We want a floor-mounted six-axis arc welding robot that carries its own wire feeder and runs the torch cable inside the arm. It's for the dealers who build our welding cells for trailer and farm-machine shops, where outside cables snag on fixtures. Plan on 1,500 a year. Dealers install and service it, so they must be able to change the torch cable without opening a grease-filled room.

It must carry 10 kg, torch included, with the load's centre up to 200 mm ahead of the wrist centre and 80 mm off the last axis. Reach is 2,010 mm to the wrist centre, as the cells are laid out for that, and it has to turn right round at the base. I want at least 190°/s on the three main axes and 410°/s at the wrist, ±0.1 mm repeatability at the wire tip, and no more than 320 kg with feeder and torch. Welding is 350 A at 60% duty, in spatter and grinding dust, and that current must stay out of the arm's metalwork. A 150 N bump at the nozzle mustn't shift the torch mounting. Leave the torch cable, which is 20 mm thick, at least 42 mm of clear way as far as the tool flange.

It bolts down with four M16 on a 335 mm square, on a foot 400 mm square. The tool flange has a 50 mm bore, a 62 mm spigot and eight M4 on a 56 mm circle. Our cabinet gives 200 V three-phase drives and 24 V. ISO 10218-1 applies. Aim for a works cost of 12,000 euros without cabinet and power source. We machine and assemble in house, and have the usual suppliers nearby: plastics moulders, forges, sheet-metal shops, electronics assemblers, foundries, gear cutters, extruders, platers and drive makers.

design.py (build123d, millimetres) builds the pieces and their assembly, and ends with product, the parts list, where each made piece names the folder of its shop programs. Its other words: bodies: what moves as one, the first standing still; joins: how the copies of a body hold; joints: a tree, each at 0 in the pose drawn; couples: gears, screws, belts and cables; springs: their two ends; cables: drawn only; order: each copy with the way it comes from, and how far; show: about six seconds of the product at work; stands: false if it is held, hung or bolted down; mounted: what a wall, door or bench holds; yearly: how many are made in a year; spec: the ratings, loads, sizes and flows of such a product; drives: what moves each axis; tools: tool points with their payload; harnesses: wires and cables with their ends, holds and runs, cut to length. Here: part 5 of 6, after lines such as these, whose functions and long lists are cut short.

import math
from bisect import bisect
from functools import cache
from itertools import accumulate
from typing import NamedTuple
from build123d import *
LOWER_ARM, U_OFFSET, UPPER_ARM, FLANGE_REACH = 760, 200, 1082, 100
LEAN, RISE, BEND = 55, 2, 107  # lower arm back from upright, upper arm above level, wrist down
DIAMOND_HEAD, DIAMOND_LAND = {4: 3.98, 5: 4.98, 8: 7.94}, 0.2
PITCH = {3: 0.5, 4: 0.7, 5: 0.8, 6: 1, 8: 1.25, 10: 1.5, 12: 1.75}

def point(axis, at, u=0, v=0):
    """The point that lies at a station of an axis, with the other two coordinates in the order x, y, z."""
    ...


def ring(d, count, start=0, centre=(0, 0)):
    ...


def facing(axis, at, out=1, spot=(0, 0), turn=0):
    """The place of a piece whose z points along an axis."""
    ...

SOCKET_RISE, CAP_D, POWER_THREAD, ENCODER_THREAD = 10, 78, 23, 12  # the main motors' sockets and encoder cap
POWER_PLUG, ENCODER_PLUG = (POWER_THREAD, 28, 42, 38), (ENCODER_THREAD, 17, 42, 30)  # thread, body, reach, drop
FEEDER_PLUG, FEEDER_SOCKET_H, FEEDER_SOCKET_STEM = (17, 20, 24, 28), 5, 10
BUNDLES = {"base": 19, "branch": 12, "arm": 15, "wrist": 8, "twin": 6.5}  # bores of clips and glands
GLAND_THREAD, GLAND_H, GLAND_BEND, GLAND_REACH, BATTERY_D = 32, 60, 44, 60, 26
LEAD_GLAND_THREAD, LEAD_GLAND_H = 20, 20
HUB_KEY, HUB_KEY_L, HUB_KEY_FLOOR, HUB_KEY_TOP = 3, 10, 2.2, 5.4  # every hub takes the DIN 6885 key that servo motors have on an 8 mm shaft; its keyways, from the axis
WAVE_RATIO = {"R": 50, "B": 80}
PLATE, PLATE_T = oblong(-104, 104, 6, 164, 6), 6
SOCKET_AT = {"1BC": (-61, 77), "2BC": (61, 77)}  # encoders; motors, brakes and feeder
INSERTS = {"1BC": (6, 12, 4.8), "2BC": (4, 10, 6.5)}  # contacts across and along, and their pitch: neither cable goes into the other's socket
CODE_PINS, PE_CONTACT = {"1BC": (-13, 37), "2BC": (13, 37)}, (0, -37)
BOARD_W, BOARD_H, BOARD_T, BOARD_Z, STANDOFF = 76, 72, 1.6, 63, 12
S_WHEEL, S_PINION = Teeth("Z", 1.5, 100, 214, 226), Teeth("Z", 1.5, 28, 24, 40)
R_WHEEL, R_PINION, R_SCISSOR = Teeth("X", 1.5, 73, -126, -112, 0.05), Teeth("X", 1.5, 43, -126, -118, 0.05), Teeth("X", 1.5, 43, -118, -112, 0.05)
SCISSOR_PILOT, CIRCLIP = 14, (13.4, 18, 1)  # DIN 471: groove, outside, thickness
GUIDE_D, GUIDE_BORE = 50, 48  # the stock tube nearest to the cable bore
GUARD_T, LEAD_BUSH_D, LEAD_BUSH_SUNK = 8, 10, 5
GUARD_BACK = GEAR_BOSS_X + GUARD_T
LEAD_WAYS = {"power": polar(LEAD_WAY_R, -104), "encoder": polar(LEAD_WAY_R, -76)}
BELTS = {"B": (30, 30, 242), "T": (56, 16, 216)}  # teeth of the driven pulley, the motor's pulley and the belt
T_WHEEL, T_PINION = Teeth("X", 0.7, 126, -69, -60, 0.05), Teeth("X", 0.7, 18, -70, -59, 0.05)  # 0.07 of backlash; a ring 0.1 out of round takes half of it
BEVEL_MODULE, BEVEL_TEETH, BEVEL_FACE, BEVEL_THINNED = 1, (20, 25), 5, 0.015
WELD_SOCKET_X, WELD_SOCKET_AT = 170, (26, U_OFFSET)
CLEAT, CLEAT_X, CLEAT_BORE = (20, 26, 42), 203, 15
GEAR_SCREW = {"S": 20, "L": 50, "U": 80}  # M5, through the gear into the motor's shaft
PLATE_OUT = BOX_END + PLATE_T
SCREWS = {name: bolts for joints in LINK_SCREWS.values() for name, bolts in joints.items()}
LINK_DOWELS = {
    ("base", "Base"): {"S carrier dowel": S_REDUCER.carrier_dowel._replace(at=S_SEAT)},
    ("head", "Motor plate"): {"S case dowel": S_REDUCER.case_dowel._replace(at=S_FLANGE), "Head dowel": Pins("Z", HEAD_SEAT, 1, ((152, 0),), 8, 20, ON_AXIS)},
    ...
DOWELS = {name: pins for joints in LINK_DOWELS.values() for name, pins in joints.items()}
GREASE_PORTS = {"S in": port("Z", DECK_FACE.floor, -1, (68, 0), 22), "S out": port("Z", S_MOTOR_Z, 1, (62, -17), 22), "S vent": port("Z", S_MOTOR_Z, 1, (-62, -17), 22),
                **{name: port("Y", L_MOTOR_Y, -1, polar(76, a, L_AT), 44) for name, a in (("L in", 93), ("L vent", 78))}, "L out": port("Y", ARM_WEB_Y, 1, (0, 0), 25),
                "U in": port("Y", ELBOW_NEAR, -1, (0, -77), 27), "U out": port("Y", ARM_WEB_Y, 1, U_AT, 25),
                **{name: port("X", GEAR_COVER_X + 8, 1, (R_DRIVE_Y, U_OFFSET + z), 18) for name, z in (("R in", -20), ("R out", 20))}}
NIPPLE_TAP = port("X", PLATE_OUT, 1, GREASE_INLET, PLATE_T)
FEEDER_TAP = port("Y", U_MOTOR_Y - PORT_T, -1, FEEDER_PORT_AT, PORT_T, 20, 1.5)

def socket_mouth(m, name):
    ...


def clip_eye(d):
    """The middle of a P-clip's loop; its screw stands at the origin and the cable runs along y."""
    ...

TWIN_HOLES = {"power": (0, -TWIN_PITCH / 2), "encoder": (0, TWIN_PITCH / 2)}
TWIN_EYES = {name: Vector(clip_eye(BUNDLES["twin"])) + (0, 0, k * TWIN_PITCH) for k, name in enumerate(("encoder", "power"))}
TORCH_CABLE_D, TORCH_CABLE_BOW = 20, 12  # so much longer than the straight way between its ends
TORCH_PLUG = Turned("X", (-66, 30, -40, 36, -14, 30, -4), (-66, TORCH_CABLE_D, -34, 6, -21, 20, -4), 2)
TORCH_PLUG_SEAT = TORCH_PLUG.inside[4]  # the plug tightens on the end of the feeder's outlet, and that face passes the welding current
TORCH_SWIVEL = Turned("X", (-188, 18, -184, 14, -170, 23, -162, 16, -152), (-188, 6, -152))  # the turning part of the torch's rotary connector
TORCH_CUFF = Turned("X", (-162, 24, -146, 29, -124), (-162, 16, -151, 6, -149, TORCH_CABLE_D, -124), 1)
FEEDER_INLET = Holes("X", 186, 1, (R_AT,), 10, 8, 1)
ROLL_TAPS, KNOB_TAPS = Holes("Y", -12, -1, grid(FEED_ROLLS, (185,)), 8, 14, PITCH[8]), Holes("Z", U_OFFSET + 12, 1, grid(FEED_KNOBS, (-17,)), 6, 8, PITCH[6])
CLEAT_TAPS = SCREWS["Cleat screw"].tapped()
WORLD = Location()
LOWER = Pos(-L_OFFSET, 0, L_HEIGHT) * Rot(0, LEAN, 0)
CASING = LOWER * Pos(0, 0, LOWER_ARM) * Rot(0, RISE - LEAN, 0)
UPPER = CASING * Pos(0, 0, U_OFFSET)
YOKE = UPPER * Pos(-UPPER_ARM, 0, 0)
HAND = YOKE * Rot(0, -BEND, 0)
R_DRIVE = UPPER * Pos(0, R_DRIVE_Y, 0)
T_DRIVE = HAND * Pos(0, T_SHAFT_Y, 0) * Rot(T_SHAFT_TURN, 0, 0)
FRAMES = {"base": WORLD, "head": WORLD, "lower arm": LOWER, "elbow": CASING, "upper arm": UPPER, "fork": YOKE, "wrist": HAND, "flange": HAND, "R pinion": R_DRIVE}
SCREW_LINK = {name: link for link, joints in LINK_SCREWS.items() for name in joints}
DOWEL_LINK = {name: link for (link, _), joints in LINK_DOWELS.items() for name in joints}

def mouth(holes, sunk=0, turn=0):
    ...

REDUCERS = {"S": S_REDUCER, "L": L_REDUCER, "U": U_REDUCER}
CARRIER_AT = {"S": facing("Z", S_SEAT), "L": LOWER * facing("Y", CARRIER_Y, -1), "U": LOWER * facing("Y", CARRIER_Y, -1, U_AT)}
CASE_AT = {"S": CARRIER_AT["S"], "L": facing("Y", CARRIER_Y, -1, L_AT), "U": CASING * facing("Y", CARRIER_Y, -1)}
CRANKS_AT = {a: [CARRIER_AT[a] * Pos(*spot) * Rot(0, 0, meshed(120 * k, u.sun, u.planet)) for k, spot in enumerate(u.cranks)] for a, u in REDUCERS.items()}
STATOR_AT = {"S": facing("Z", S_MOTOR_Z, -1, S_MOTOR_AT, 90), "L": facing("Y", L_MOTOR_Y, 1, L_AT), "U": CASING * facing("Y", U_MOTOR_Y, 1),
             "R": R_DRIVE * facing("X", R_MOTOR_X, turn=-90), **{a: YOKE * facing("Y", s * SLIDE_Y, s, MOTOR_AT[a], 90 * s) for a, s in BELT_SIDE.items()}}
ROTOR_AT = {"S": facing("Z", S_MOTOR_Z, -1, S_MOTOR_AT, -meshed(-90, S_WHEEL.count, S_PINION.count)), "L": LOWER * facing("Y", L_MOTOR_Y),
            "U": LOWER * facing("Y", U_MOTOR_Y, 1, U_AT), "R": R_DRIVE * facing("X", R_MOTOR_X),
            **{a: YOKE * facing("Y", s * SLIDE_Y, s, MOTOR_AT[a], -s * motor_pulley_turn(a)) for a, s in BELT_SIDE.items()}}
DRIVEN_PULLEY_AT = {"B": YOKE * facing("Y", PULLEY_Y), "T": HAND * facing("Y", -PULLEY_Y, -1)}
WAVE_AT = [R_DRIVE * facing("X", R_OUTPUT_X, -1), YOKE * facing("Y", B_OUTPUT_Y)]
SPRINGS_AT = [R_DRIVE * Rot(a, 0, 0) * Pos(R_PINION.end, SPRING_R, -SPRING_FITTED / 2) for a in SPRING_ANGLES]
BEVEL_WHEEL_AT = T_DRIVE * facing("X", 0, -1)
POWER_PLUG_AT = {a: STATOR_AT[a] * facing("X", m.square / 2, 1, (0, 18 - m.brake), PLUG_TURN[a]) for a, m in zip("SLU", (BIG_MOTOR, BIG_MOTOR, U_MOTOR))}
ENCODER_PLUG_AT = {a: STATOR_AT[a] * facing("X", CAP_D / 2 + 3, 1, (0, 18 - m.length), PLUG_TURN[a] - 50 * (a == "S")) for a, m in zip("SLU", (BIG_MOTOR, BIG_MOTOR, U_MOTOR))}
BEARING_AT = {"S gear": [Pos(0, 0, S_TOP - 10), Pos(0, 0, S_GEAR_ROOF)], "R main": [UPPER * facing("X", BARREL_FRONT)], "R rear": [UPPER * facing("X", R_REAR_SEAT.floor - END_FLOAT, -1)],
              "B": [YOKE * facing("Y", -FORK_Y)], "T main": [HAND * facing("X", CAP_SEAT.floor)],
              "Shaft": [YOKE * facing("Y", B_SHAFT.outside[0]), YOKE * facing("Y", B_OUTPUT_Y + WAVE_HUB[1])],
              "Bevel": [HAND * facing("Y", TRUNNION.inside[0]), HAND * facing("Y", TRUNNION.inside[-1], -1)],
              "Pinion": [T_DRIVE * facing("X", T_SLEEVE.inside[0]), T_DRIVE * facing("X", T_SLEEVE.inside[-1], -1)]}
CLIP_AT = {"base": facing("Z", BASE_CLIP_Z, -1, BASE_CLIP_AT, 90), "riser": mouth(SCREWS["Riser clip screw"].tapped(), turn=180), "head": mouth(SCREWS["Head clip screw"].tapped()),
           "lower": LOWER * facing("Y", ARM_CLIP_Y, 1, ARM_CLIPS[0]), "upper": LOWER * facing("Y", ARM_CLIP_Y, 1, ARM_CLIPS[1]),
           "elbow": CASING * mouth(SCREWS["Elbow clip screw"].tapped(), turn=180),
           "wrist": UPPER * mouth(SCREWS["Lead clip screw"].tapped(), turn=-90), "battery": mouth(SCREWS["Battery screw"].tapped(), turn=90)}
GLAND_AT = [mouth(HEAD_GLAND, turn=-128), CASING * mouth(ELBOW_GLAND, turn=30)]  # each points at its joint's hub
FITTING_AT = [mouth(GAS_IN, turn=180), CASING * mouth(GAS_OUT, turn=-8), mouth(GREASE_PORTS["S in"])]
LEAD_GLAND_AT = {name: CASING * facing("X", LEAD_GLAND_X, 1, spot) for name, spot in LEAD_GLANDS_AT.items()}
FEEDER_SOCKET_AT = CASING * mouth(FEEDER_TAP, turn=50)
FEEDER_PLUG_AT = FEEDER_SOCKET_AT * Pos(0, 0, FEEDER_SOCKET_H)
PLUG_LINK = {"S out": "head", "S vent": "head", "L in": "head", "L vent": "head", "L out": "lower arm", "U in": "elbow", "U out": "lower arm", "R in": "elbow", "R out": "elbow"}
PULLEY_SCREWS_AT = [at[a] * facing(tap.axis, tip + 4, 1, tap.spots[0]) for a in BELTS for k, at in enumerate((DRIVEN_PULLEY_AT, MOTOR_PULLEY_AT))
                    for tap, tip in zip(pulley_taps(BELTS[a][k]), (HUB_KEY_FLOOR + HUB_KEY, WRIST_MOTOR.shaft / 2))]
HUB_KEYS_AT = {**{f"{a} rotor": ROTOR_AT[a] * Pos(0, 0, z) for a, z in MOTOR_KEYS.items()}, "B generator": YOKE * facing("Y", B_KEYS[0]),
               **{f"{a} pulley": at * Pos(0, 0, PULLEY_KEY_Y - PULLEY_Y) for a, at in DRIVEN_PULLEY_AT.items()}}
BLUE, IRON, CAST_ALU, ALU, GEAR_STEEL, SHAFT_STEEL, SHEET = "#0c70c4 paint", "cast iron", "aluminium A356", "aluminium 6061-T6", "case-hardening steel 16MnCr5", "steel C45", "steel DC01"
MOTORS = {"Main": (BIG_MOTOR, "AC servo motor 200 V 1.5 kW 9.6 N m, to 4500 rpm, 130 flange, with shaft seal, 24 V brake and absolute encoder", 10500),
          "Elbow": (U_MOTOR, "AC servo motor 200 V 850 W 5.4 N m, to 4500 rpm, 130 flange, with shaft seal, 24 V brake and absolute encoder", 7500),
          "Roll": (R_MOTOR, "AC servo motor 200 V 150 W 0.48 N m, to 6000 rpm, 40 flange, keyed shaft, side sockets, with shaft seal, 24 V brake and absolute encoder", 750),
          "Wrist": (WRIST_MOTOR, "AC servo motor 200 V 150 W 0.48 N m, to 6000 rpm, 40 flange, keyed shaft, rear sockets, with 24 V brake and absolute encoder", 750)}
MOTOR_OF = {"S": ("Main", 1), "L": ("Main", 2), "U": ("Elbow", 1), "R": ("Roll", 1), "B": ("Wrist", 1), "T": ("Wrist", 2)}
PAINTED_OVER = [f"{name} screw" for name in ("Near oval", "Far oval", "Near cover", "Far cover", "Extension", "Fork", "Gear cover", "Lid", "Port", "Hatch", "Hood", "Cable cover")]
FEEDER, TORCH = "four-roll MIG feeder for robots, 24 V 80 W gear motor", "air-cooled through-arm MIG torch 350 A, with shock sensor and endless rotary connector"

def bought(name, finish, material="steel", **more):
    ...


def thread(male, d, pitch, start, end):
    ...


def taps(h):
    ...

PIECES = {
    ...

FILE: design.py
    "Encoder plug": bought("M12 angled screened plug, 8 pins", "nickel", "zinc", grams=45, threads=thread(False, ENCODER_THREAD, 1, (0, 0, 0), (0, 0, SOCKET_RISE + 1))),
    "Feeder plug": bought("M17 angled plug, 6 pins, 14 A", "black plastic", "zinc", grams=70, threads=thread(False, FEEDER_PLUG[0], 1, (0, 0, 0), (0, 0, SOCKET_RISE + 1))),
    **{f"{a} key": bought("parallel key DIN 6885 A 6 x 6 x 16", "steel") for a in "SR"},
    "Hub key": bought(f"parallel key DIN 6885 A {HUB_KEY} x {HUB_KEY} x {HUB_KEY_L}", "steel"),
    "Scissor circlip": bought(f"circlip DIN 471 {SCISSOR_PILOT} x 1", "blackened steel", "spring steel", flexible=True),
    **{name: bought(f"hardened and ground diamond locating pin with collar, {p.d} p6 x {p.length}, head {DIAMOND_HEAD[p.d]}", "steel") if p.pilot else {"bought": f"ISO2338 {p.d}x{p.length}"} for name, p in DOWELS.items()},
    "Stop pad": bought("urethane buffer 30 x 15 with M8 stud", "black rubber", "rubber", threads=thread(True, 8, PITCH[8], (0, 0, 0), (0, 0, -10))),
    "Hole plug": bought("push-in hole plug 50", "black rubber", "rubber EPDM"),
    "Grease plug": bought("taper screw plug DIN906 M10x1", "zinc steel", threads=thread(True, 10, 1, (0, 0, 0), (0, 0, -8))),
    "Wrist plug": {"bought": "ISO4026 M6x6"},
    "Grease nipple": bought("bulkhead grease nipple with push-in end for 6 mm tube, M10x1", "zinc steel", threads=thread(True, 10, 1, (0, 0, 0), (0, 0, -14))),
    "Feeder socket": bought("M17 panel socket, 6 crimp contacts of 14 A, M20x1.5", "nickel", "zinc", grams=45,
                            threads=thread(True, FEEDER_TAP.d, FEEDER_TAP.pitch, (0, 0, 0), (0, 0, -FEEDER_SOCKET_STEM))
                            + thread(True, FEEDER_PLUG[0], 1, (0, 0, FEEDER_SOCKET_H), (0, 0, FEEDER_SOCKET_H + SOCKET_RISE))),
    "Encoder socket": bought("heavy-duty bulkhead socket 16B, 250 V, 72 crimp contacts of 10 A, code pin left", "grey paint", "aluminium", grams=240),
    "Power socket": bought("heavy-duty bulkhead socket 16B, 500 V, 40 crimp contacts of 16 A and a leading earth contact, code pin right", "grey paint", "aluminium", grams=240),
    "Standoff": bought("hexagon standoff M3 x 12, male-female", "brass", "brass", threads=thread(True, 3, 0.5, (0, 0, 0), (0, 0, -PLATE_T)) + thread(False, 3, 0.5, (0, 0, STANDOFF), (0, 0, STANDOFF - 7))),
    "Battery": bought("lithium thionyl chloride backup battery 3.6 V, size C, with fuse and lead", "purple plastic", grams=55),
    **{f"{name} clip": bought(f"cushioned loop clamp for a {d} mm bundle, M5 foot", "zinc steel", grams=d)
       for name, d in (("Battery", BATTERY_D), ("Base", BUNDLES["base"]), ("Branch", BUNDLES["branch"]), ("Arm", BUNDLES["arm"]), ("Lead", BUNDLES["wrist"]))},
    "Cable gland": bought("split swivel elbow cable gland M32x1.5", "black plastic", "PA6", threads=thread(True, GLAND_THREAD, 1.5, (0, 0, 0), (0, 0, -10))),
    **{name: bought(f"split cable gland M20x1.5{insert}", "black plastic", "PA6", threads=thread(True, LEAD_GLAND_THREAD, 1.5, (0, 0, 0), (0, 0, -9)))
       for name, insert in (("Lead gland", ""), ("Twin gland", " with two-hole insert"))},
    "Twin clip": bought(f"cushioned twin loop clamp for two {BUNDLES['twin']} mm bundles, M5 foot", "zinc steel", grams=12),
    "Lead bush": bought(f"split strain-relief bush for a {BUNDLES['twin']} mm bundle, {LEAD_BUSH_D} mm hole", "black plastic", "PA6"),
    "Guide sleeve": bought(f"PTFE heat-shrink sleeve for a {GUIDE_D} mm tube, 0.5 wall", "white plastic", "PTFE"),
    "Hose elbow": bought("push-in bulkhead elbow for 6 mm hose, 4 mm behind the wall, M10x1", "nickel", "brass", threads=thread(True, 10, 1, (0, 0, 0), (0, 0, -14))),
    "Earth washer": bought("toothed lock washer M6, DIN 6798 A", "zinc steel"),
    "Feeder washer": bought("heavy washer DIN 7349 for M6, 6.4 x 17 x 3", "zinc steel"),
    "Lead cleat": bought(f"split cable cleat for a {CLEAT_BORE} mm lead, with two M5 inserts", "black plastic", "PA6", threads=taps(CLEAT_TAPS)),
    "Earth nut": {"bought": "ISO4032 M6"}, "Accessory nut": {"bought": "ISO4032 M8"},
    **{name: bought(FEEDER, finish, material, grams=grams, threads=(taps(FEEDER_INLET) + taps(ROLL_TAPS) + taps(KNOB_TAPS)) * (name == "Feeder body")) for name, finish, material, grams in (
        ("Feeder body", "#77746a paint", "aluminium", 1900), ("Feeder motor", "black paint", "steel", 1400), ("Feeder terminal cover", "#c8202a plastic", "PA6", 150))},
    "Feeder outlet": bought(FEEDER, "brass", "brass", grams=230, threads=thread(True, 20, 1.5, (0, 0, U_OFFSET), (TORCH_PLUG_SEAT, 0, U_OFFSET))),
    "Feed roll": bought("feed roll 40 with fluted retaining screw M8", "black plastic", grams=110, threads=thread(True, 8, PITCH[8], (0, 0, 0), (0, 0, -10))),
    "Pressure knob": bought("feeder pressure adjuster with M6 stud", "dark grey plastic", grams=40, threads=thread(True, 6, PITCH[6], (0, 0, 0), (0, 0, -6))),
    "Feeder inlet": bought("quick coupling for wire conduit, M10x1", "black plastic", "brass", grams=60, threads=thread(True, 10, 1, (FEEDER_INLET.at, 0, 0), (FEEDER_INLET.at - 6, 0, 0))),
    "Torch plug": bought("torch cable's rear connector with cuff, M20x1.5", "black rubber", "brass", grams=140, threads=thread(False, 20, 1.5, (-4, 0, 0), (-21, 0, 0))),
    "Torch cuff": bought("torch cable's front connector with cuff, M16x1.5", "black rubber", "brass", grams=60, threads=thread(False, 16, 1.5, (-162, 0, 0), (-151, 0, 0))),
    "Torch swivel": bought(TORCH, "nickel", "brass", grams=60, threads=thread(True, 16, 1.5, (-162, 0, 0), (-152, 0, 0))),
    **{name: bought(TORCH, finish, material, grams=grams) for name, finish, material, grams in (
        ("Torch body", "stainless steel", "brass", 460), ("Torch neck", "black plastic", "copper", 480), ("Tip holder", "brass", "brass", 110), ("Gas nozzle", "nickel", "copper", 90))},
    "Generator screw": {"bought": "ISO4762 M3x8"}, "Pulley screw": {"bought": "ISO4026 M4x4"}, "Sleeve lock screw": {"bought": "ISO4026 M6x10"},
    **{f"{a} gear screw": {"bought": f"ISO4762 M5x{length}"} for a, length in GEAR_SCREW.items()},
    **{name: {"bought": f"{b.kind} M{b.size}x{b.length}", "finish": BLUE if name in PAINTED_OVER else "zinc steel" if "bolt" in name or "mark" in name else "blackened steel"} for name, b in SCREWS.items()},
}


# ---------------------------------------------------------------- bodies and joints
def named(text):
    """Copies from a list of names: all of a screw or dowel pattern, else the first copy unless a number is given."""
    patterns = SCREWS | DOWELS
    return [copy for name in text.split(", ") for copy in ([name] if name[-1].isdigit() else [f"{name}-{k + 1}" for k in range(len(patterns[name].spots) if name in patterns else 1)])]


def numbered(name, first, last):
    return [f"{name}-{k}" for k in range(first, last + 1)]


def fastened(*links):
    return named(", ".join(name for name, link in (SCREW_LINK | DOWEL_LINK).items() if link in links)) + [f"Grease plug-{k + 1}" for k, link in enumerate(PLUG_LINK.values()) if link in links]


def motor(axis, part=None):
    """One part of an axis's motor, or all that stands still in it."""
    size, k = MOTOR_OF[axis]
    if part:
        return f"{size} motor {part}-{k}"
    return [motor(axis, p) for p in ("frame", "stator", "brake", "encoder")] + [f"{size} motor bearing-{2 * k - j}" for j in (1, 0)]


def carrier(axis):
    return named(f"{axis} reducer carrier, {axis} reducer disc-1, {axis} reducer disc-2")


def hub_key(name):
    return f"Hub key-{list(HUB_KEYS_AT).index(name) + 1}"


def spot_of(place, *local):
    return list((place * Pos(*(local or (0, 0, 0)))).position)


def way_of(place, *local):
    return list((place * Pos(*local)).position - place.position)

def hinge(name, on, moves, place, axis, **more):
    return {"name": name, "type": "hinge", "on": on, "moves": moves, "at": spot_of(place), "axis": axis, **more}


L_WASHERS, U_WASHERS = numbered("Carrier washer", 1, 15), numbered("Carrier washer", 16, 24)
BODIES = {
    "base": fastened("base") + carrier("S") + named("Base, S gear bearing outer-1"),
    "head": fastened("head") + motor("S") + motor("L") + named(
        "Turning head, Motor plate, S reducer case, L reducer case, S O-ring, L O-ring, S gear bearing outer-2, Tube seal, Input seal-1, Hatch cover, Lifting bracket, Zero plate-1, "
        "Eyebolt-1, Eyebolt-2, Base clip-2, Stop pad-1, Stop pad-2, Branch clip-1, Cable gland-1, Power plug-1, Power plug-2, Encoder plug-1, Encoder plug-2"),
    "lower arm": fastened("lower arm") + carrier("L") + carrier("U") + L_WASHERS + U_WASHERS + named(
        "Lower arm, Cable cover, Arm clip-1, Arm clip-2, Earth washer-2, Hole plug-1, Hole plug-2, Zero plate-2, Zero plate-3"),
    "elbow": fastened("elbow") + motor("U") + motor("R") + named(
        "Elbow housing, U reducer case, U O-ring, Input seal-2, Port cover, Terminal plate, Feeder socket, Feeder plug, Hose elbow-2, R motor cover, R gear cover, R guard, Stop pad-3, R motor adapter, "
        "R circular spline, R retainer, R seal, R rear seal, R main bearing outer, R rear bearing outer, Lead clip, Lead gland, Cable gland-2, Power plug-3, Encoder plug-3, Zero plate-4, "
        "Feeder bracket, Nut bar-1, Nut bar-2, Lead stay, Lead cleat, Lead bush-1, Lead bush-2, Twin gland, "
        "Accessory nut-1, Accessory nut-2, Feeder inlet, Torch plug, Feed roll-1, Feed roll-2, Pressure knob-1, Pressure knob-2")
    + (POSTS := numbered("Bracket post", 1, 4)) + (SPACERS := numbered("Insulating spacer", 1, 4)) + (SPACER_WASHERS := numbered("Insulating washer", 1, 4))
    + (FEEDER_WASHERS := numbered("Feeder washer", 1, 4)) + (FEEDER_PARTS := named("Feeder body, Feeder motor, Feeder terminal cover, Feeder outlet")),
    "upper arm": fastened("upper arm", "fork") + motor("B") + motor("T") + named(
        "R shaft, R liner, Guide tube, Guide sleeve, R gear, R key, R flange, R main bearing inner, R rear bearing inner, Extension, Oval cover-1, Oval cover-2, Twin clip, Fork, Near fork cover, Far fork cover, "
        "Motor slide-1, Motor slide-2, B belt, T belt, B circular spline, B input cap, Wrist plug-1, Wrist plug-2, Shaft bearing outer-2, B bearing outer"),
    "wrist": fastened("wrist") + named("Wrist body, Wrist cap, B flexspline, Trunnion, B bearing inner, T sleeve, Sleeve lock screw, T main bearing outer, T front seal, T rear seal, Shaft bearing outer-1")
    + numbered("Wrist plug", 3, 6) + numbered("Bevel bearing outer", 1, 2) + numbered("Pinion bearing outer", 1, 2),
    "flange": fastened("flange") + named("Tool flange, T gear, T liner, T main bearing inner, Torch adapter, Torch bar, Torch clamp, Torch bush")
    + (TORCH_PARTS := named("Torch body, Torch neck, Tip holder, Gas nozzle")),
    "swivel": named("Torch swivel, Torch cuff"),
    "S gear": named("Centre gear, S wheel, S key, S gear bearing inner-1, S gear bearing inner-2"),
    "S rotor": [motor("S", "rotor"), *named("S pinion, Sealing ring-1, S gear screw")],
    "L rotor": [motor("L", "rotor"), *named("L input gear, Sealing ring-2, L gear screw")],
    "U rotor": [motor("U", "rotor"), *named("U input gear, Sealing ring-3, U gear screw")],
    **{f"{a} crank {k}": [f"{a} reducer crank-{k}"] for a in REDUCERS for k in (1, 2, 3)},
    "R pinion": fastened("R pinion") + named("R pinion, Scissor circlip, R flexspline") + (SPRINGS := numbered("Scissor spring", 1, len(SPRINGS_AT))),
    "R scissor": named("R scissor gear"),
    "R rotor": [motor("R", "rotor"), hub_key("R rotor"), *named("R wave generator, Generator screw")],
    "B input": [*named("B input shaft, B wave generator, B pulley-1, Pulley screw-1, Pulley screw-2, Shaft bearing inner-1, Shaft bearing inner-2"), hub_key("B generator"), hub_key("B pulley")],
    "B rotor": [motor("B", "rotor"), hub_key("B rotor"), *named("B pulley-2, Pulley screw-3, Pulley screw-4")],
    "T pinion": named("T pinion shaft, Bevel wheel, Bevel pin, Pinion bearing inner-1, Pinion bearing inner-2"),
    "T input": [*named("Bevel pinion, T pulley, Pulley screw-5, Pulley screw-6, Bevel shim, Bevel bearing inner-1, Bevel bearing inner-2"), hub_key("T pulley")],
    "T rotor": [motor("T", "rotor"), hub_key("T rotor"), *named("T motor pulley, Pulley screw-7, Pulley screw-8")],
}
UP, DOWN, FAR, NEAR = [0, 0, 1], [0, 0, -1], [0, 1, 0], [0, -1, 0]
AHEAD, BEHIND, ABOVE = way_of(UPPER, -1, 0, 0), way_of(UPPER, 1, 0, 0), way_of(UPPER, 0, 0, 1)
TOOLWARD, ARMWARD = way_of(HAND, -1, 0, 0), way_of(HAND, 1, 0, 0)
RANGES = {"S": (-180, 180), "L": (-105, 155), "U": (-86, 160), "R": (-150, 150), "B": (-135, 90), "T": (-210, 210)}  # from the home position
POSE = {"S": 0, "L": -LEAN, "U": RISE - LEAN, "R": 0, "B": -BEND, "T": 0}
TRAVEL = {a: [end - POSE[a] for end in ends] for a, ends in RANGES.items()}
MAIN_AXES = {"S": (UP, "base", -1), "L": (NEAR, "lower arm", 1), "U": (FAR, "lower arm", -1)}  # direction, the link with the carrier, the carrier's turn in its case
JOINTS = [
    hinge("S", "base", "head", CARRIER_AT["S"], UP, range=TRAVEL["S"]),
    hinge("L", "head", "lower arm", LOWER, NEAR, range=TRAVEL["L"]),
    hinge("U", "lower arm", "elbow", CASING, FAR, range=TRAVEL["U"]),
    hinge("R", "elbow", "upper arm", UPPER, AHEAD, range=TRAVEL["R"]),
    hinge("B", "upper arm", "wrist", YOKE, FAR, range=TRAVEL["B"]),
    hinge("T", "wrist", "flange", HAND, TOOLWARD, range=TRAVEL["T"]),
    hinge("swivel", "flange", "swivel", HAND * Pos(TORCH_SWIVEL.outside[2], 0, 0), TOOLWARD),  # free: the torch cable holds it still while the torch turns
    *(hinge(f"{a} crank {k + 1}", link, f"{a} crank {k + 1}", at, way) for a, (way, link, _) in MAIN_AXES.items() for k, at in enumerate(CRANKS_AT[a])),
    *(hinge(name, on, name, at, way) for name, on, at, way in (
        ("S gear", "head", BEARING_AT["S gear"][1], UP), ("S rotor", "head", ROTOR_AT["S"], UP), ("L rotor", "head", ROTOR_AT["L"], NEAR), ("U rotor", "elbow", ROTOR_AT["U"], FAR),
        ("R pinion", "elbow", WAVE_AT[0], AHEAD), ("R scissor", "elbow", R_DRIVE * Pos(R_SCISSOR.start, 0, 0), AHEAD),
        ("R rotor", "elbow", ROTOR_AT["R"], AHEAD), ("B input", "upper arm", WAVE_AT[1], FAR), ("B rotor", "upper arm", ROTOR_AT["B"], FAR),
        ("T pinion", "wrist", T_DRIVE, TOOLWARD), ("T input", "wrist", DRIVEN_PULLEY_AT["T"], NEAR), ("T rotor", "upper arm", ROTOR_AT["T"], NEAR))),
]


def couple(follows, drive, ratio, between, **more):
    return {"follows": follows, "drive": drive, "ratio": ratio, "between": named(between), **more}


COUPLES = [
    *(couple(f"{a} crank {k}", a, -REDUCERS[a].pins * sign, f"{a} reducer crank-{k}, {a} reducer {'disc' if sign > 0 else 'case'}", unit=True) for a, (_, _, sign) in MAIN_AXES.items() for k in (1, 2, 3)),
    *(couple(follows, f"{a} crank 1", -REDUCERS[a].ratio / REDUCERS[a].pins, f"{gear}, {a} reducer crank")
      for a, follows, gear in (("S", "S gear", "Centre gear"), ("L", "L rotor", "L input gear"), ("U", "U rotor", "U input gear"))),
    couple("S rotor", "S gear", -S_WHEEL.count / S_PINION.count, "S pinion, S wheel"),
    couple("R pinion", "R", -R_WHEEL.count / R_PINION.count, "R pinion, R gear"),
    couple("R scissor", "R", -R_WHEEL.count / R_SCISSOR.count, "R scissor gear, R gear"),
    couple("R rotor", "R pinion", -WAVE_RATIO["R"], "R wave generator, R flexspline", unit=True),
    couple("B input", "B", -WAVE_RATIO["B"], "B wave generator, B flexspline", unit=True),
    {"follows": "B rotor", "drive": "B input", "between": ["B pulley-2", "B pulley-1"], "belt": "B belt-1"},
    couple("T pinion", "T", -T_WHEEL.count / T_PINION.count, "T pinion shaft, T gear"),
    couple("T input", "T pinion", -BEVEL_TEETH[1] / BEVEL_TEETH[0], "Bevel pinion, Bevel wheel"),
    {"follows": "T rotor", "drive": "T input", "between": ["T motor pulley-1", "T pulley-1"], "belt": "T belt-1"},  # this motor also turns with B
]
# Rated: motor torque x ratio x efficiency (0.85; strain wave 0.75), or what the reducer bears if that is less. Ratios: 128.6, 121, 121, 84.9, 80, 30.6.
# Peaks are those of an emergency stop: L's then tilts the S bearing with 3300 N m, of the 4900 that it bears for a moment.
RATINGS = {"S": (980, 2450, 197), "L": (985, 2900, 190), "U": (555, 1450, 210), "R": (30, 58, 410), "B": (28, 56, 410), "T": (12, 22, 610)}  # N m, N m, degrees a second
# The bearing rings that are not listed here slide into place, and are clamped or shut in.
PRESSED = [("Tube seal", "Motor plate"), ("S gear bearing inner-1, S gear bearing inner-2, S wheel", "Centre gear"), ("Tube bush, Tube liner", "Cable tube"), ("Input seal-1", "Turning head"), ("Hole plug-1, Hole plug-2", "Lower arm"),
           ("Input seal-2", "Elbow housing"), ("R seal", "R retainer"), ("R rear seal", "R gear cover"), ("R rear bearing inner, R gear, R liner", "R shaft"), ("R liner", "R flange"),
           ("Guide sleeve", "Guide tube"), ("Lead bush-1, Lead bush-2", "R guard"),
           ("Shaft bearing inner-1", "B input shaft"), ("B bearing inner, Bevel bearing outer-1, Bevel bearing outer-2", "Trunnion"), ("Pinion bearing outer-1, Pinion bearing outer-2", "T sleeve"),
           ("Bevel pin", "T pinion shaft"), ("Bevel pin", "Bevel wheel"), ("T front seal", "Wrist cap"), ("T rear seal", "Wrist body"), ("Torch body", "Torch bush"),
           *((", ".join(joints), host) for (_, host), joints in LINK_DOWELS.items())]
JOINS = [*([copy, *named(host), "press"] for parts, host in PRESSED for copy in named(parts)),  # seals and round dowels are drawn at nominal size, without their oversize
         ["Battery-1", "Battery clip-1", "clamp"], ["Torch bush-1", "Torch clamp-1", "clamp"], ["Guide tube-1", "Fork-1", "glue"]]


# ---------------------------------------------------------------- order of assembly
def put(parts, way=None, travel=40):
    step = {"put": parts if isinstance(parts, list) else [parts] if parts[0] == "@" else named(parts)}
    return {**step, "from": way, "travel": travel} if way else step


def drive_in(name):
    bolts = SCREWS[name]
    return put(name, way_of(FRAMES[SCREW_LINK[name]], *point(bolts.axis, bolts.out)), bolts.length + 20)


def press_in(*names):
    return [put(name, way_of(FRAMES[DOWEL_LINK[name]], *point(DOWELS[name].axis, DOWELS[name].out)), DOWELS[name].length) for name in names]


def dowelled(piece):
    """A piece with its dowels, pressed in on the bench."""
    return group(piece, put(piece), *(step for (_, host), joints in LINK_DOWELS.items() if host == piece for step in press_in(*joints)))


def from_both_sides(name):
    """Screws between the extension's two flanges come in from their own side."""
    bolts, all_copies = SCREWS[name], named(name)
    return [{"put": [copy for copy, (y, _) in zip(all_copies, bolts.spots) if y * side > 0], "path": [way_of(UPPER, bolts.out * (bolts.length + 1), 0, 0), [0, 60 * side, 0]]} for side in (1, -1)]


def group(name, *steps):
    return {"group": name, "steps": list(steps)}


def bearing(name, k=1):
    return f"{name} bearing outer-{k}, {name} bearing inner-{k}"


def whole_motor(axis):
    return put(motor(axis) + [motor(axis, "rotor")])


def whole_reducer(axis):
    return [f"{axis} reducer case-1", *carrier(axis), *(f"{axis} reducer crank-{k}" for k in (1, 2, 3))]


def sealed_reducer(axis):
    return put(whole_reducer(axis)), put(f"{axis} O-ring", way_of(CASE_AT[axis], 0, 0, 1), 30)


def set_screws(pulley):
    return [put(f"Pulley screw-{k}", way_of(PULLEY_SCREWS_AT[k - 1], 0, 0, 1), 30) for k in (2 * pulley - 1, 2 * pulley)]


def lay_key(name):
    return put(hub_key(name), way_of(HUB_KEYS_AT[name], 1, 0, 0), 10)


def grease_plug(name):
    h = GREASE_PORTS[name]
    return put(f"Grease plug-{list(PLUG_LINK).index(name) + 1}", way_of(FRAMES[PLUG_LINK[name]], *point(h.axis, h.out)), 20)


def main_motor_steps(axis, gear):
    out, back, k = way_of(STATOR_AT[axis], 0, 0, 1), way_of(STATOR_AT[axis], 0, 0, -1), "SLU".index(axis) + 1
    return [group(f"{axis} motor", whole_motor(axis), put(gear, out), put(f"Sealing ring-{k}", out), put(f"{axis} gear screw", out, 90)), put(f"@{axis} motor", back, 130), drive_in(f"{axis} motor screw"),
            put(f"Power plug-{k}, Encoder plug-{k}", way_of(STATOR_AT[axis], 1, 0, 0), 14)]


def belt_motor_steps(axis, slide, pulley, k):
    out = way_of(STATOR_AT[axis], 0, 0, 1)
    return [group(f"{axis} motor", whole_motor(axis), put(slide, out), drive_in(f"{axis} motor screw"), lay_key(f"{axis} rotor"), put(pulley, out), *set_screws(k)),
            put(f"@{axis} motor", out, 140), drive_in(f"{axis} slide screw"), {"put": [f"{axis} belt-1"], "in_place": "wound"}]  # the endless belt is slipped on with the slide run in


# Screws go in with thread locker, plugs and the joint faces of grease rooms with liquid sealant; neither is drawn
ORDER = [
    put("Base"), *press_in("S carrier dowel"), dowelled("Motor plate"), dowelled("Turning head"),
    group("centre gear", put("Centre gear"), put("S key", [1, 0, 0]), put("S wheel", UP), put(bearing("S gear", 1), DOWN), put(bearing("S gear", 2), UP)),
    group("S reducer", *sealed_reducer("S"), put("@centre gear", UP), put("@Motor plate", UP, 80),
          drive_in("S case screw"), put("Tube seal", UP), grease_plug("S out"), grease_plug("S vent"), put("@Turning head", UP, 160), drive_in("Head screw")),
    group("cable tube", put("Cable tube"), put("Tube bush", DOWN), put("Tube liner", UP, 130)),
    put("@S reducer", UP, 80), drive_in("S carrier screw"), put("@cable tube", DOWN, 300), drive_in("Tube screw"), put("Hose elbow-3", DOWN),
    put("Zero post", UP), drive_in("Post screw"), put("Stop pad-1", [-1, 0, 0]), put("Stop pad-2", UP, 20), put("Eyebolt-1, Eyebolt-2", UP, 25),
    group("L reducer", *sealed_reducer("L")), put("@L reducer", FAR, 70), drive_in("L case screw"), put("Input seal-1", NEAR), grease_plug("L in"), grease_plug("L vent"),
    group("lower arm", put("Lower arm"), *press_in("L carrier dowel", "U carrier dowel"), put("Hole plug-1, Hole plug-2, Zero plate-2, Zero plate-3", NEAR),
          drive_in("L mark screw"), drive_in("U mark screw")),
    put("@lower arm", FAR), put(L_WASHERS, FAR), drive_in("L carrier screw"), grease_plug("L out"),
    group("R drive", whole_motor("R"), put("R motor adapter", BEHIND), drive_in("R motor screw"), lay_key("R rotor"), put("R wave generator", BEHIND), put("Generator screw", BEHIND),
          put("R circular spline, R flexspline", BEHIND)),
    # The scissor gear is wound up on the bench; stepped pins in two screw holes keep it so until the other screws are in.
    group("split pinion", put("R pinion"), put(SPRINGS, BEHIND), put("R scissor gear", BEHIND), put("Scissor circlip", BEHIND)),
    group("R shaft", put("R shaft"), put("R key", FAR), *press_in("R flange dowel"), put(bearing("R main"), AHEAD)), dowelled("R flange"),
    group("R gear cover", put("R gear cover"), put("R rear seal", AHEAD)), group("U reducer", *sealed_reducer("U")),
    group("elbow", put("Elbow housing"), *press_in("U case dowel", "Cover dowel", "Cover diamond pin"), put("@U reducer", FAR, 70), drive_in("U case screw"), put("Input seal-2", NEAR), grease_plug("U in"),
          put("@R drive", BEHIND, 190), drive_in("R unit screw"),
          put("@R shaft", AHEAD, 230), put("R retainer", AHEAD), drive_in("Retainer screw"), put("R seal", AHEAD), put("@R flange", AHEAD), drive_in("R flange screw"),
          put("R gear", BEHIND, 60), put("@split pinion", BEHIND), drive_in("Pinion screw"),
          put(bearing("R rear"), BEHIND), put("@R gear cover", BEHIND), drive_in("Gear cover screw"), grease_plug("R in"), grease_plug("R out"),
          put("R liner", BEHIND, 240), put("Stop pad-3", way_of(UPPER, 0, 0, -1), 20), put("Zero plate-4", NEAR), drive_in("Elbow mark screw")),
    put("@elbow", NEAR, 60), put(U_WASHERS, FAR), drive_in("U carrier screw"), grease_plug("U out"),
    put("Base clip-1", DOWN), put("Base clip-2", NEAR), put("Branch clip", UP), put("Arm clip-1, Arm clip-2, Earth washer-2", FAR), put("Lead clip", ABOVE), put("Earth washer-4", DOWN),
    *(drive_in(f"{name} screw") for name in ("Base clip", "Base earth", "Riser clip", "Head clip", "Arm clip", "Arm earth", "Elbow clip")),
    put("Cable gland-1, Cable gland-2", FAR), put("Lead gland-1", BEHIND, 15),
    *main_motor_steps("S", "S pinion"), *main_motor_steps("L", "L input gear"), *main_motor_steps("U", "U input gear"),
    dowelled("Extension"), put("@Extension", AHEAD), *from_both_sides("Extension screw"),
    {"put": ["Twin clip-1"], "path": [way_of(UPPER, 0, -1, -30), [0, -80, 0]]}, drive_in("Lead clip screw"),
    group("fork", put("Fork"), put("Guide tube", BEHIND, 70), put("Guide sleeve", BEHIND, 450)), put("@fork", AHEAD, 640), *from_both_sides("Fork screw"),
    group("T cartridge", put("T pinion shaft"), put(bearing("Pinion", 1), ARMWARD, 60), put("T sleeve", ARMWARD, 60), put(bearing("Pinion", 2), ARMWARD), put("Bevel wheel", ARMWARD),
          put("Bevel pin", way_of(BEVEL_WHEEL_AT, 1, 0, 0), 20)),
    group("flange", put("Tool flange"), put(bearing("T main"), ARMWARD), put("T liner", ARMWARD), put("T gear", ARMWARD), drive_in("T gear screw")),
    group("wrist", put("Wrist body"), *press_in("Cap dowel"), put("T rear seal", TOOLWARD), put("@T cartridge", TOOLWARD, 80), put("@flange", TOOLWARD),
          put("Sleeve lock screw, Wrist plug-5", way_of(HAND, 0, 0, 1), 20), put("Wrist cap", TOOLWARD), drive_in("Cap screw"), put("T front seal", TOOLWARD),
          put("Wrist plug-3, Wrist plug-4", ARMWARD, 20), put("Wrist plug-6", way_of(HAND, 0, 0, -1), 20)),
    put("@wrist", TOOLWARD, 120), put("B circular spline, B flexspline", FAR, 60), drive_in("Ear screw"),
    group("B input", put("B input shaft"), put(bearing("Shaft", 1), NEAR), lay_key("B generator"), put("B wave generator", FAR), put(bearing("Shaft", 2), FAR)),
    put("@B input", FAR, 60), put("B input cap", FAR), drive_in("B unit screw"), put("Wrist plug-1, Wrist plug-2", FAR, 20), lay_key("B pulley"), put("B pulley-1", FAR), *set_screws(1),
    group("trunnion", put("Trunnion"), put(bearing("B"), FAR), put(bearing("Bevel", 1), NEAR), put(bearing("Bevel", 2), FAR), put("Bevel shim", FAR), put("Bevel pinion", FAR)),
    put("@trunnion", NEAR), drive_in("Trunnion screw"), lay_key("T pulley"), put("T pulley", NEAR), *set_screws(3),
    *belt_motor_steps("B", "Motor slide-1", "B pulley-2", 2), *belt_motor_steps("T", "Motor slide-2", "T motor pulley", 4),
    group("feeder bracket", put("Feeder bracket"), drive_in("Accessory bolt"), put("Accessory nut-1, Accessory nut-2", FAR, 20)),
    put("Twin gland", BEHIND, 15), put("R guard", BEHIND, 15), drive_in("Guard screw"), put("Lead bush-1, Lead bush-2", BEHIND, 15),
    put(POSTS, ABOVE), put("@feeder bracket", ABOVE), drive_in("Bracket screw"), group("feeder", put(FEEDER_PARTS), put("Torch plug", AHEAD)),
    put(SPACERS, ABOVE), put("@feeder", ABOVE),
    *({"put": washers[k::2], "path": [way_of(UPPER, 0, 0, 6), [0, y, 0]]} for washers in (SPACER_WASHERS, FEEDER_WASHERS) for k, y in enumerate((-60, 60))),
    put("Nut bar-1, Nut bar-2", BEHIND, 190), put("Feeder screw", ABOVE, 170),
    put("Lead stay", ABOVE), drive_in("Stay screw"), put("Lead cleat", BEHIND), drive_in("Cleat screw"),
    put("Feed roll-1, Feed roll-2", NEAR), put("Pressure knob-1, Pressure knob-2", ABOVE, 60), put("Feeder inlet", BEHIND),
    group("battery", put("Battery clip"), put("Battery", NEAR)),
    group("connector plate", put("Connector plate"), put("Encoder socket, Power socket, Hose elbow-1, Grease nipple", [1, 0, 0]), drive_in("Socket screw"),
          put("Earth washer-3", [-1, 0, 0]), drive_in("Earth screw"), put("Earth washer-1", [1, 0, 0]), put("Earth nut", [1, 0, 0]),
          put(numbered("Standoff", 1, 4), [-1, 0, 0]), put("Encoder board", [-1, 0, 0]), drive_in("Board screw"),
          put("@battery", [-1, 0, 0]), drive_in("Battery screw")),
    put("@connector plate", [1, 0, 0], 60), drive_in("Plate screw"), put("Bottom cover", DOWN), drive_in("Bottom screw"), put("Hood lid", UP), drive_in("Hood screw"),
    group("gas port", put("Port cover"), put("Hose elbow-2", NEAR)), put("@gas port", NEAR),
    group("feeder port", put("Terminal plate"), put("Feeder socket", NEAR)), put("@feeder port", NEAR), drive_in("Port screw"), put("Feeder plug", NEAR, 14),
    put("Hatch cover", UP), drive_in("Hatch screw"), put("Cable cover", FAR, 60), drive_in("Cable cover screw"), put("R motor cover", FAR), drive_in("Lid screw"),
    put("Oval cover-1, Far fork cover", FAR), drive_in("Far oval screw"), drive_in("Far cover screw"),
    put("Oval cover-2, Near fork cover, Zero plate-1", NEAR), drive_in("Near oval screw"), drive_in("Near cover screw"), drive_in("Head mark screw"),
    dowelled("Torch adapter"), put("@Torch adapter", TOOLWARD), drive_in("Adapter screw"), dowelled("Torch bar"), put("@Torch bar", way_of(HAND, 0, 0, -1)), drive_in("Bar screw"),
    dowelled("Torch clamp"), put("@Torch clamp", way_of(HAND, 0, 0, 1)), drive_in("Holder screw"),
    group("torch", put([*TORCH_PARTS, "Torch swivel-1"]), put("Torch bush", ARMWARD, 110)), put("@torch", TOOLWARD, 110), drive_in("Clamp screw"), put("Torch cuff", ARMWARD, 130),
    drive_in("Near pad bolt"), drive_in("Far pad bolt"), drive_in("Pad screw"), put("Lifting bracket", UP, 12), drive_in("Lift screw"),
]


# ---------------------------------------------------------------- wiring
# 2BC, 200 V three-phase from one amplifier an axis: S and L 12.5 A, U 6.9 A, R, B and T 1.6 A; three times that for seconds.
# Earth: 2BC's leading contact goes to a welded splice, and from there to the base, the connector plate, the lower arm and each motor.
# 2BC, 24 V from the brake board's six relays: S, L and U 0.45 A, R, B and T 0.25 A. The stop buttons on cabinet and pendant open the
#   amplifiers' two contactors and this rail, so the springs set all brakes. Three more pairs reach the feeder: its motor (24 V 3.5 A), its gas valve (0.3 A), the shock sensor.
# Welding current, 350 A at 60% duty (270 A without end), stays out of the robot's harness: its lead comes to the feeder beside the wire conduit, and the torch cable takes it on.
# 1BC, 24 V 0.3 A to J1 of the encoder board: fuse, 5 V 1 A converter, J2 to J7 to the encoders (0.12 A each). Their serial pairs pass to 1BC.
#   Every screen ends on the board's frame ground FG, which the standoffs join to the earthed plate.
# The 3.6 V battery on J8 keeps the encoders' turn counts while the cabinet is off. Shielding gas runs in a 4 mm hose from the base to the elbow, and in a 6 mm hose on to the feeder.
PHASES = {"S": (2.5, 12.5, 0.45), "L": (2.5, 12.5, 0.45), "U": (1.5, 6.9, 0.45), **{a: (0.5, 1.6, 0.25) for a in "RBT"}}  # mm2, motor amps, brake amps
FEEDER_LEADS = [("FEED+", "0.75 mm2 PTFE flex red", 3.5), ("FEED-", "0.75 mm2 PTFE flex black", 3.5), ("GAS+", "0.25 mm2 PTFE flex violet", 0.3), ("GAS-", "0.25 mm2 PTFE flex grey", 0.3),
                ("SHOCK_A", "0.25 mm2 PTFE flex brown", 0.02), ("SHOCK_B", "0.25 mm2 PTFE flex white", 0.02)]
WELD_AMPS = 270


def motor_leads(axis):
    size, amps, brake = PHASES[axis]
    return [*((f"{axis}_{phase}", f"{size} mm2 PTFE flex 600 V {colour}", amps) for phase, colour in zip("UVW", ("red", "white", "blue"))), ("PE", f"{size} mm2 PTFE flex green-yellow", 0),
            (f"{axis}_BRAKE+", "0.25 mm2 PTFE flex orange", brake), (f"{axis}_BRAKE-", "0.25 mm2 PTFE flex grey", brake)]


def encoder_nets(axis):
    return ["+5V", "GND", "VBAT", "GND", f"{axis}_DATA_P", f"{axis}_DATA_N", "FG"]


def encoder_cable(axis, start, end, mm2=0.1, d=4):
    """Three pairs and the screen's drain wire. T's follow B's in the wrist's plug pair."""
    first, last = (7 * (axis == "T" and name == "wrist encoders") + 1 for name in (start, end))
    colours = ("red", "black", "orange", "brown", "blue", "white", "grey")
    return {"kind": f"7x{mm2} screened twisted-pair torsion robot cable", "d": d, "from": start, "to": end,
            "cores": [[net, str(first + k), str(last + k), colours[k], 0.12 if k < 2 else 0.01] for k, net in enumerate(encoder_nets(axis))]}


def wires(start, end, leads, first=1):
    return [[net, f"{start}.{first + k}", f"{end}.{k + 1}", kind, amps] for k, (net, kind, amps) in enumerate(leads)]


LEADS = [(f"{end}.{pin + 1}", *lead) for end, leads in (*((f"{a} power", motor_leads(a)) for a in "SLUR"), ("wrist power", motor_leads("B") + motor_leads("T")), ("feeder", FEEDER_LEADS))
         for pin, lead in enumerate(leads)]
POWER_LEADS = [lead for lead in LEADS if lead[1] != "PE"]
EARTH_LEADS = [lead for lead in LEADS if lead[1] == "PE"] + [(f"{end}.1", "PE", f"{size} mm2 PTFE flex green-yellow", 0)
                                                             for end, size in (("2BC earth", 2.5), ("plate earth", 2.5), ("base earth", 2.5), ("arm earth", 1.5))]
INLET_NETS = ["+24V", "GND", *(net for a in RANGES for net in encoder_nets(a)[4:])]


def end_at(on, by, place, local=(0, 0, 0), out=(0, 0, 1), **more):
    return {"on": on, "by": by, "at": spot_of(place, *local), "out": way_of(place, *out), **more}


SOCKET_BACK = {name: facing("X", PLATE_OUT - 8, -1, at) for name, at in SOCKET_AT.items()}


def socket_end(name, copy, count, amps):
    place, (across, rows, pitch) = SOCKET_BACK[name], INSERTS[name]
    return end_at(copy, "ferrule", place, amps=amps, keyed="insert and code pin",
                  pins={str(n + 1): spot_of(place, pitch * (n % across - (across - 1) / 2), pitch * ((rows - 1) / 2 - n // across), 0) for n in range(count)})


def motor_end(axis, name):
    m, on = MOTORS[MOTOR_OF[axis][0]][0], motor(axis, "frame" if name == "power" and axis not in BELTS else "encoder")
    marks = {"keyed": "lead length and axis label", **({"fitted_in_place": True} if axis == "U" else {})}
    if axis not in REDUCERS:
        place = STATOR_AT[axis] * socket_mouth(m, name)
        return end_at(on, "Micro-Fit 2x3" if name == "power" else "Micro-Fit 2x4", place, row=way_of(place, 1, 0, 0), **marks,
                      **({"exit": BEHIND} if axis in BELTS else {}))  # angled hoods keep the leads off the belts
    place, plug, by = (POWER_PLUG_AT[axis], POWER_PLUG, "M23 6") if name == "power" else (ENCODER_PLUG_AT[axis], ENCODER_PLUG, "M12 8")
    return end_at(on, by, place, (plug[3], 0, plug[2]), (1, 0, 0), drawn=f"{name.title()} plug-{'SLU'.index(axis) + 1}", **marks)


def wrist_plugs(way, power, encoders):
    """One half of the two plug pairs under the R motor cover, where the wrist's harnesses part from the robot's."""
    return {name: {"by": by, "at": spot_of(CASING, -222, y, z), "out": way_of(CASING, way, 0, 0), "row": ABOVE, "body": "elbow", "mates": f"{mates}.{name}"}
            for name, mates, by, y, z in (("wrist power", power, "Micro-Fit 2x6", 104, 139), ("wrist encoders", encoders, "Micro-Fit 2x7", 114, 163))}


def earth_end(name, out):
    """A ring lug between a screw's head and its toothed washer."""
    place = FRAMES[SCREW_LINK[name]] * SCREWS[name].places()[0]
    return end_at(f"{name}-1", "ring M6", place, out=out, row=way_of(place, 0, 0, 1))


def lead_gland_hold(copy, name, hole=(0, 0)):
    return {"by": copy, **breakout(LEAD_GLAND_AT[name], (*hole, LEAD_GLAND_H - 6), (0, 0, 1))}


def breakout(frame, at, along):
    return {"at": spot_of(frame, *at), "along": way_of(frame, *along)}


def clip_hold(copy, place, size):
    return {"by": copy, "at": spot_of(CLIP_AT[place], *clip_eye(BUNDLES[size])), "along": way_of(CLIP_AT[place], 0, 1, 0)}


def run(start, length, end, frame=WORLD, *points, cover="sleeve"):
    return {"via": [start, length, *(spot_of(frame, *p) for p in points), end], **({"cover": cover} if cover else {})}


def bare(*way):
    return run(*way, cover=None)


def wrist_leads(name, plug, fan_y):
    """Ends and holds of the wrist's power or encoder harness. It is threaded from the fork, and its rear housing goes on last."""
    bush = f"Lead bush-{list(LEAD_WAYS).index(name) + 1}"
    return {"name": f"Wrist {name}", "after": bush,
            "ends": {plug: {**wrist_plugs(1, "Manipulator", "Manipulator")[plug], "fitted_in_place": True}, **{f"{a} {name}": motor_end(a, name) for a in BELTS}},
            "holds": {"gland": lead_gland_hold("Twin gland-1", "wrist", TWIN_HOLES[name]), "guard": {"by": bush, **breakout(UPPER, (GUARD_BACK, *LEAD_WAYS[name]), (-1, 0, 0))},
                      "clip": {"by": "Twin clip-1", **breakout(CLIP_AT["wrist"], TWIN_EYES[name], (0, 1, 0))}, "fan": breakout(YOKE, (372, fan_y, 33), (-1, 0, 0))}}


CUFF_GRIPS = (TORCH_PLUG.outside[0] + 6, TORCH_CUFF.outside[-1] - 6)
HARNESSES = [
    # Between base clip and riser clip the wires lie untied and greased in a slack sleeve, so that each twists by itself. Over 400 mm stand along the S axis:
    # under 450 degrees a metre, which members of 4 mm bear, and none is thicker.
    # The loop before the base clip lets the connector plate come out.
    {"name": "Manipulator", "after": "Earth washer-4",
     "ends": {"2BC": socket_end("2BC", "Power socket-1", len(POWER_LEADS), 16), "2BC earth": end_at("Power socket-1", "ferrule", SOCKET_BACK["2BC"], (PE_CONTACT[0], -PE_CONTACT[1], 0)),
              **{f"{a} board": {"board": "Encoder board-1", "ref": f"J{k + 2}", "keyed": "axis label"} for k, a in enumerate(RANGES)},
              **{f"{a} {name}": motor_end(a, name) for a in "SLUR" for name in ("power", "encoder")}, **wrist_plugs(-1, "Wrist power", "Wrist encoder"),
              "earth": {"by": "splice", **breakout(WORLD, (270, 80, 24), (-1, 0, 0))},
              "plate earth": earth_end("Earth screw", (0, 1, 0)), "base earth": earth_end("Base earth screw", (1, 0, 0)), "arm earth": earth_end("Arm earth screw", (0, 1, 0)),
              "feeder": end_at("Feeder socket-1", "ferrule", FEEDER_SOCKET_AT, (0, 0, -FEEDER_SOCKET_STEM), (0, 0, -1),
                               pins={str(n + 1): spot_of(FEEDER_SOCKET_AT, *spot, -FEEDER_SOCKET_STEM) for n, spot in enumerate(ring(9, 6))}),
              **{name: end_at(f"Hose elbow-{k + 1}", "fitting", FITTING_AT[k], (0, 0, -14), (0, 0, -1)) for k, name in enumerate(("gas in", "gas out"))}},
     "holds": {"base clip": clip_hold("Base clip-1", "base", "base"), "riser clip": clip_hold("Base clip-2", "riser", "base"), "head clip": clip_hold("Branch clip-1", "head", "branch"),
               "lower clip": clip_hold("Arm clip-1", "lower", "arm"), "upper clip": clip_hold("Arm clip-2", "upper", "arm"), "elbow clip": clip_hold("Lead clip-1", "elbow", "wrist"),
               **{name: {"by": f"Cable gland-{k + 1}", "at": spot_of(GLAND_AT[k], GLAND_REACH - 8, 0, GLAND_H), "along": way_of(GLAND_AT[k], 1, 0, 0)}
                  for k, name in enumerate(("head gland", "elbow gland"))}, "U gland": lead_gland_hold("Lead gland-1", "U"),
               "base fan": breakout(WORLD, (205, 35, 42), (-1, 0.4, 0)), "head fork": breakout(WORLD, (-76, -16, 385), DOWN), "motor fan": breakout(WORLD, (-74, -172, 322), (0.5, -0.6, 0.6)),
               "elbow fork": breakout(CASING, (-165, 100, 108), NEAR), "U fan": breakout(CASING, (20, -125, 90), (1, -0.6, 0))},

     "runs": [run("2BC", 145, "base fan"), *(bare(f"{a} board", 138 if a in BELTS else 130, "base fan") for a in RANGES), bare("2BC earth", 135, "base fan"), run("earth", 90, "base fan"),
              bare("plate earth", 215, "base fan", WORLD, (300, -62, 112), (280, -40, 70)), bare("base earth", 215, "base fan", WORLD, (235, -45, 45), (255, 0, 35)),
              bare("gas in", 185, "base fan", WORLD, (288, 56, 120), (280, 42, 74)),
              run("base fan", 385, "base clip", WORLD, (140, 72, 34), (80, 50, 30), (72, -20, 30), (76, -85, 34), (42, -124, 46)),
              run("base clip", 655, "riser clip", WORLD, (-46, -116, 42), (-68, -70, 24), (-34, -24, 22), (-3, -3, 66), (0, 0, 250), (0, 0, 430)),
              run("riser clip", 250, "head fork", WORLD, (-16, -16, 528), (-40, -32, 540), (-64, -48, 520), (-72, -48, 465)),
              run("head fork", 165, "head clip", WORLD, (-82, -16, 315), (-89, -50, 270)), run("head clip", 115, "motor fan", WORLD, (-88, -132, 282)),
              run("motor fan", 120, "S power", WORLD, (-35, -205, 328)), bare("motor fan", 130, "S encoder"), run("motor fan", 158, "L power"), bare("motor fan", 175, "L encoder"),
              run("head fork", 315, "head gland", WORLD, (-70, 4, 330), (-42, 55, 312), (-10, 115, 323), (-8, 160, 324), (-16, 188, 334)),
              run("head gland", 610, "lower clip", WORLD, (-140, 198, 435), (-205, 196, 505), (-165, 192, 580), (-50, 188, 600)),
              run("lower clip", 222, "upper clip"), bare("lower clip", 122, "arm earth"),
              run("upper clip", 580, "elbow gland", CASING, (-90, 187, -85), (20, 187, -68), (72, 187, 5), (15, 187, 68)), run("elbow gland", 122, "elbow fork", CASING, (-154, 175, 102), (-165, 143, 108)),
              run("elbow fork", 145, "R power", CASING, (-185, 68, 112), (-237, 76, 132)), bare("elbow fork", 170, "R encoder", CASING, (-190, 62, 114), (-256, 72, 135)),
              run("elbow fork", 190, "wrist power", CASING, (-190, 56, 112), (-250, 60, 132), (-266, 88, 138)),
              bare("elbow fork", 215, "wrist encoders", CASING, (-190, 50, 114), (-245, 62, 140), (-270, 96, 158)),
              bare("elbow fork", 200, "gas out", CASING, (-150, 45, 70), (-165, 5, 50)), run("elbow fork", 215, "feeder", CASING, (-160, 42, 112), (-134, 12, 85), (-128, 22, 40)),
              run("elbow fork", 85, "U gland", CASING, (-150, 72, 113)), run("U gland", 98, "elbow clip", CASING, (-58, 50, 102)), run("elbow clip", 170, "U fan", CASING, (-40, -70, 92)),
              run("U fan", 135, "U power", CASING, (90, -155, 82)), bare("U fan", 135, "U encoder", CASING, (72, -180, 76))],
     "wires": [[net, f"2BC.{k + 1}", pin, kind, amps] for k, (pin, net, kind, amps) in enumerate(POWER_LEADS)] + [[net, "earth.1", pin, kind, amps] for pin, net, kind, amps in EARTH_LEADS],
     "cables": [*(encoder_cable(a, f"{a} board", "wrist encoders" if a in BELTS else f"{a} encoder") for a in RANGES), {"kind": "black PU hose 4x2.5", "d": 4, "from": "gas in", "to": "gas out"}]},
    {**wrist_leads("power", "wrist power", -4),
     "runs": [run("wrist power", 122, "gland"), run("gland", 180, "guard", UPPER, (-52, 84, -78), (-30, 40, -60), (-44, 2, -38)),
              run("guard", 505, "clip", UPPER, (-200, 21, -22), (-320, -4, -31), (-390, -2, -33), (-432, 22, -22), (-462, 31, 4), (-495, 19, 30)), run("clip", 182, "fan", UPPER, (-640, -3, 34)),
              run("fan", 105, "B power", YOKE, (350, -20, 46), (346, -50, 66)), run("fan", 175, "T power", YOKE, (349, 4, 60), (335, 20, 89), (298, 38, 90), (284, 54, 80))],
     "wires": wires("wrist power", "B power", motor_leads("B")) + wires("wrist power", "T power", motor_leads("T"), 7)},
    {**wrist_leads("encoder", "wrist encoders", 4),
     "runs": [bare("wrist encoders", 137, "gland", CASING, (-170, 104, 134)), bare("gland", 158, "guard", UPPER, (-58, 86, -68), (-38, 50, -50), (-48, 16, -34)),
              bare("guard", 514, "clip", UPPER, (-200, 28, -12), (-320, 4, -31), (-390, 7, -33), (-432, 29, -15), (-462, 32, 12), (-495, 26, 33)), bare("clip", 182, "fan", UPPER, (-640, 5, 34)),
              bare("fan", 105, "B encoder", YOKE, (350, -14, 36), (348, -44, 46)), bare("fan", 135, "T encoder", YOKE, (346, 18, 34), (315, 34, 33), (292, 44, 33), (283, 55, 42))],
     "cables": [encoder_cable(a, "wrist encoders", f"{a} encoder", 0.08, 3.2) for a in BELTS]},
    {"name": "Encoder inlet", "after": "Board screw-1", "ends": {"1BC": socket_end("1BC", "Encoder socket-1", len(INLET_NETS), 10), "board": {"board": "Encoder board-1", "ref": "J1"}},
     "runs": [run("1BC", 125, "board", WORLD, (285, -54, 58), (272, -24, 70))],
     "wires": wires("1BC", "board", (("+24V", "0.25 mm2 flex red", 0.3), ("GND", "0.25 mm2 flex black", 0.3))),
     "cables": [{"kind": "3x0.14 screened twisted pair with drain wire", "d": 2.8, "from": "1BC", "to": "board",
                 "cores": [[INLET_NETS[k], str(k + 1), str(k + 1), colour, 0.01] for k, colour in enumerate(("blue", "white", "grey"), first)]} for first in range(2, len(INLET_NETS), 3)]},
    {"name": "Battery lead", "after": "Battery screw-1",
     "ends": {"cell": end_at("Battery-1", "lead", CLIP_AT["battery"] * Pos(clip_eye(BATTERY_D)), (0, -25, 0), (0, -1, 0), row=UP), "board": {"board": "Encoder board-1", "ref": "J8"}},
     "runs": [run("cell", 75, "board", WORLD, (304, 44, 112), (296, 32, 88), cover="twisted")],
     "wires": [["CELL", "cell.1", "board.1", "AWG26 red", 0.01], ["GND", "cell.2", "board.2", "AWG26 black", 0.01]]},
    {"name": "Gas hose", "ends": {"port": end_at("Hose elbow-2", "fitting", FITTING_AT[1], (20, 0, 16), (1, 0, 0)), "feeder": end_at("Feeder outlet-1", "fitting", CASING, (16, -15, 180), (0, 0, -1))},
     "runs": [bare("port", 265, "feeder", CASING, (-120, -68, 64), (-53, -70, 80), (-6, -58, 120))], "cables": [{"kind": "white PU hose 6x4", "d": 6, "from": "port", "to": "feeder"}]},
    {"name": "Grease tube", "after": "Hose elbow-3",
     "ends": {"nipple": end_at("Grease nipple-1", "fitting", mouth(NIPPLE_TAP), (0, 0, -14), (0, 0, -1)), "reducer": end_at("Hose elbow-3", "fitting", FITTING_AT[2], (20, 0, 16), (1, 0, 0))},
     "runs": [bare("reducer", 380, "nipple", WORLD, (135, 15, 82), (180, 55, 74), (215, 0, 76), (240, -60, 74), (280, -42, 78), (294, -30, 102))], "cables": [{"kind": "white PA hose 6x4", "d": 6, "from": "reducer", "to": "nipple"}]},
    {"name": "Feeder lead",
     "ends": {"elbow": end_at("Feeder socket-1", "M17 6", FEEDER_PLUG_AT, (FEEDER_PLUG[3], 0, FEEDER_PLUG[2]), (1, 0, 0), drawn="Feeder plug-1"),
              "feeder": end_at("Feeder terminal cover-1", "Mini-Fit 2x3", CASING, (2, 23, 140), (-1, 0, 0), row=FAR)},
     "runs": [run("elbow", 200, "feeder", CASING, (-90, -68, 84), (-78, -18, 120), (-52, 18, 138))], "wires": wires("elbow", "feeder", FEEDER_LEADS)},
    {"name": "Welding lead", "ends": {"source": {"by": "open", "body": "elbow", "at": spot_of(UPPER, 392, WELD_SOCKET_AT[0], -60), "out": way_of(UPPER, -1, 0, 1)},
                                      "feeder": end_at("Feeder body-1", "screw", CASING, (WELD_SOCKET_X, *WELD_SOCKET_AT), (1, 0, 0), amps=400, mm2=95)},
     "holds": {"cleat": {"by": "Lead cleat-1", **breakout(CASING, (CLEAT_X, *WELD_SOCKET_AT), (1, 0, 0))}},
     "runs": [bare("source", 206, "cleat"), bare("cleat", 31, "feeder")], "wires": [["WELD", "source.1", "feeder.1", "95 mm2 silicone flex black", WELD_AMPS]]},
    {"name": "Torch cable", "ends": {"feeder": end_at("Torch plug-1", "screw", UPPER, (TORCH_PLUG.inside[2], 0, 0), (-1, 0, 0), amps=400, mm2=95),
                                     "torch": end_at("Torch cuff-1", "screw", HAND, (TORCH_CUFF.inside[4], 0, 0), (1, 0, 0), amps=400, mm2=95)},
     "holds": {"rear cuff": {"by": "Torch plug-1", **breakout(UPPER, (CUFF_GRIPS[0], 0, 0), (-1, 0, 0))}, "front cuff": {"by": "Torch cuff-1", **breakout(HAND, (CUFF_GRIPS[1], 0, 0), (-1, 0, 0))}},
     "runs": [bare("feeder", 25, "rear cuff"), bare("front cuff", 18, "torch"),
              bare("rear cuff", UPPER_ARM + CUFF_GRIPS[0] - CUFF_GRIPS[1] + TORCH_CABLE_BOW, "front cuff", YOKE, (780, 0, -2), (340, 0, -2), (170, 0, 20), (50, 0, 28), (4, 0, -24))],
     "cables": [{"kind": "black torsion robot cable for MIG torches, fine-stranded, silicone", "d": 20, "from": "feeder", "to": "torch",
                 "cores": [["WELD", "1", "1", "black silicone 95 mm2", WELD_AMPS], ["SHOCK_A", "2", "2", "brown 0.5 mm2", 0.02], ["SHOCK_B", "3", "3", "white 0.5 mm2", 0.02]]}]},
]
# The conduit behind the feeder guides the filler wire from its drum, which is left out.
CABLES = [{"d": 12, "finish": "black rubber", "through": [["elbow", spot_of(UPPER, 266, 0, 0), BEHIND], ["elbow", spot_of(UPPER, 392, 0, -60), way_of(UPPER, 1, 0, -1)]]}]
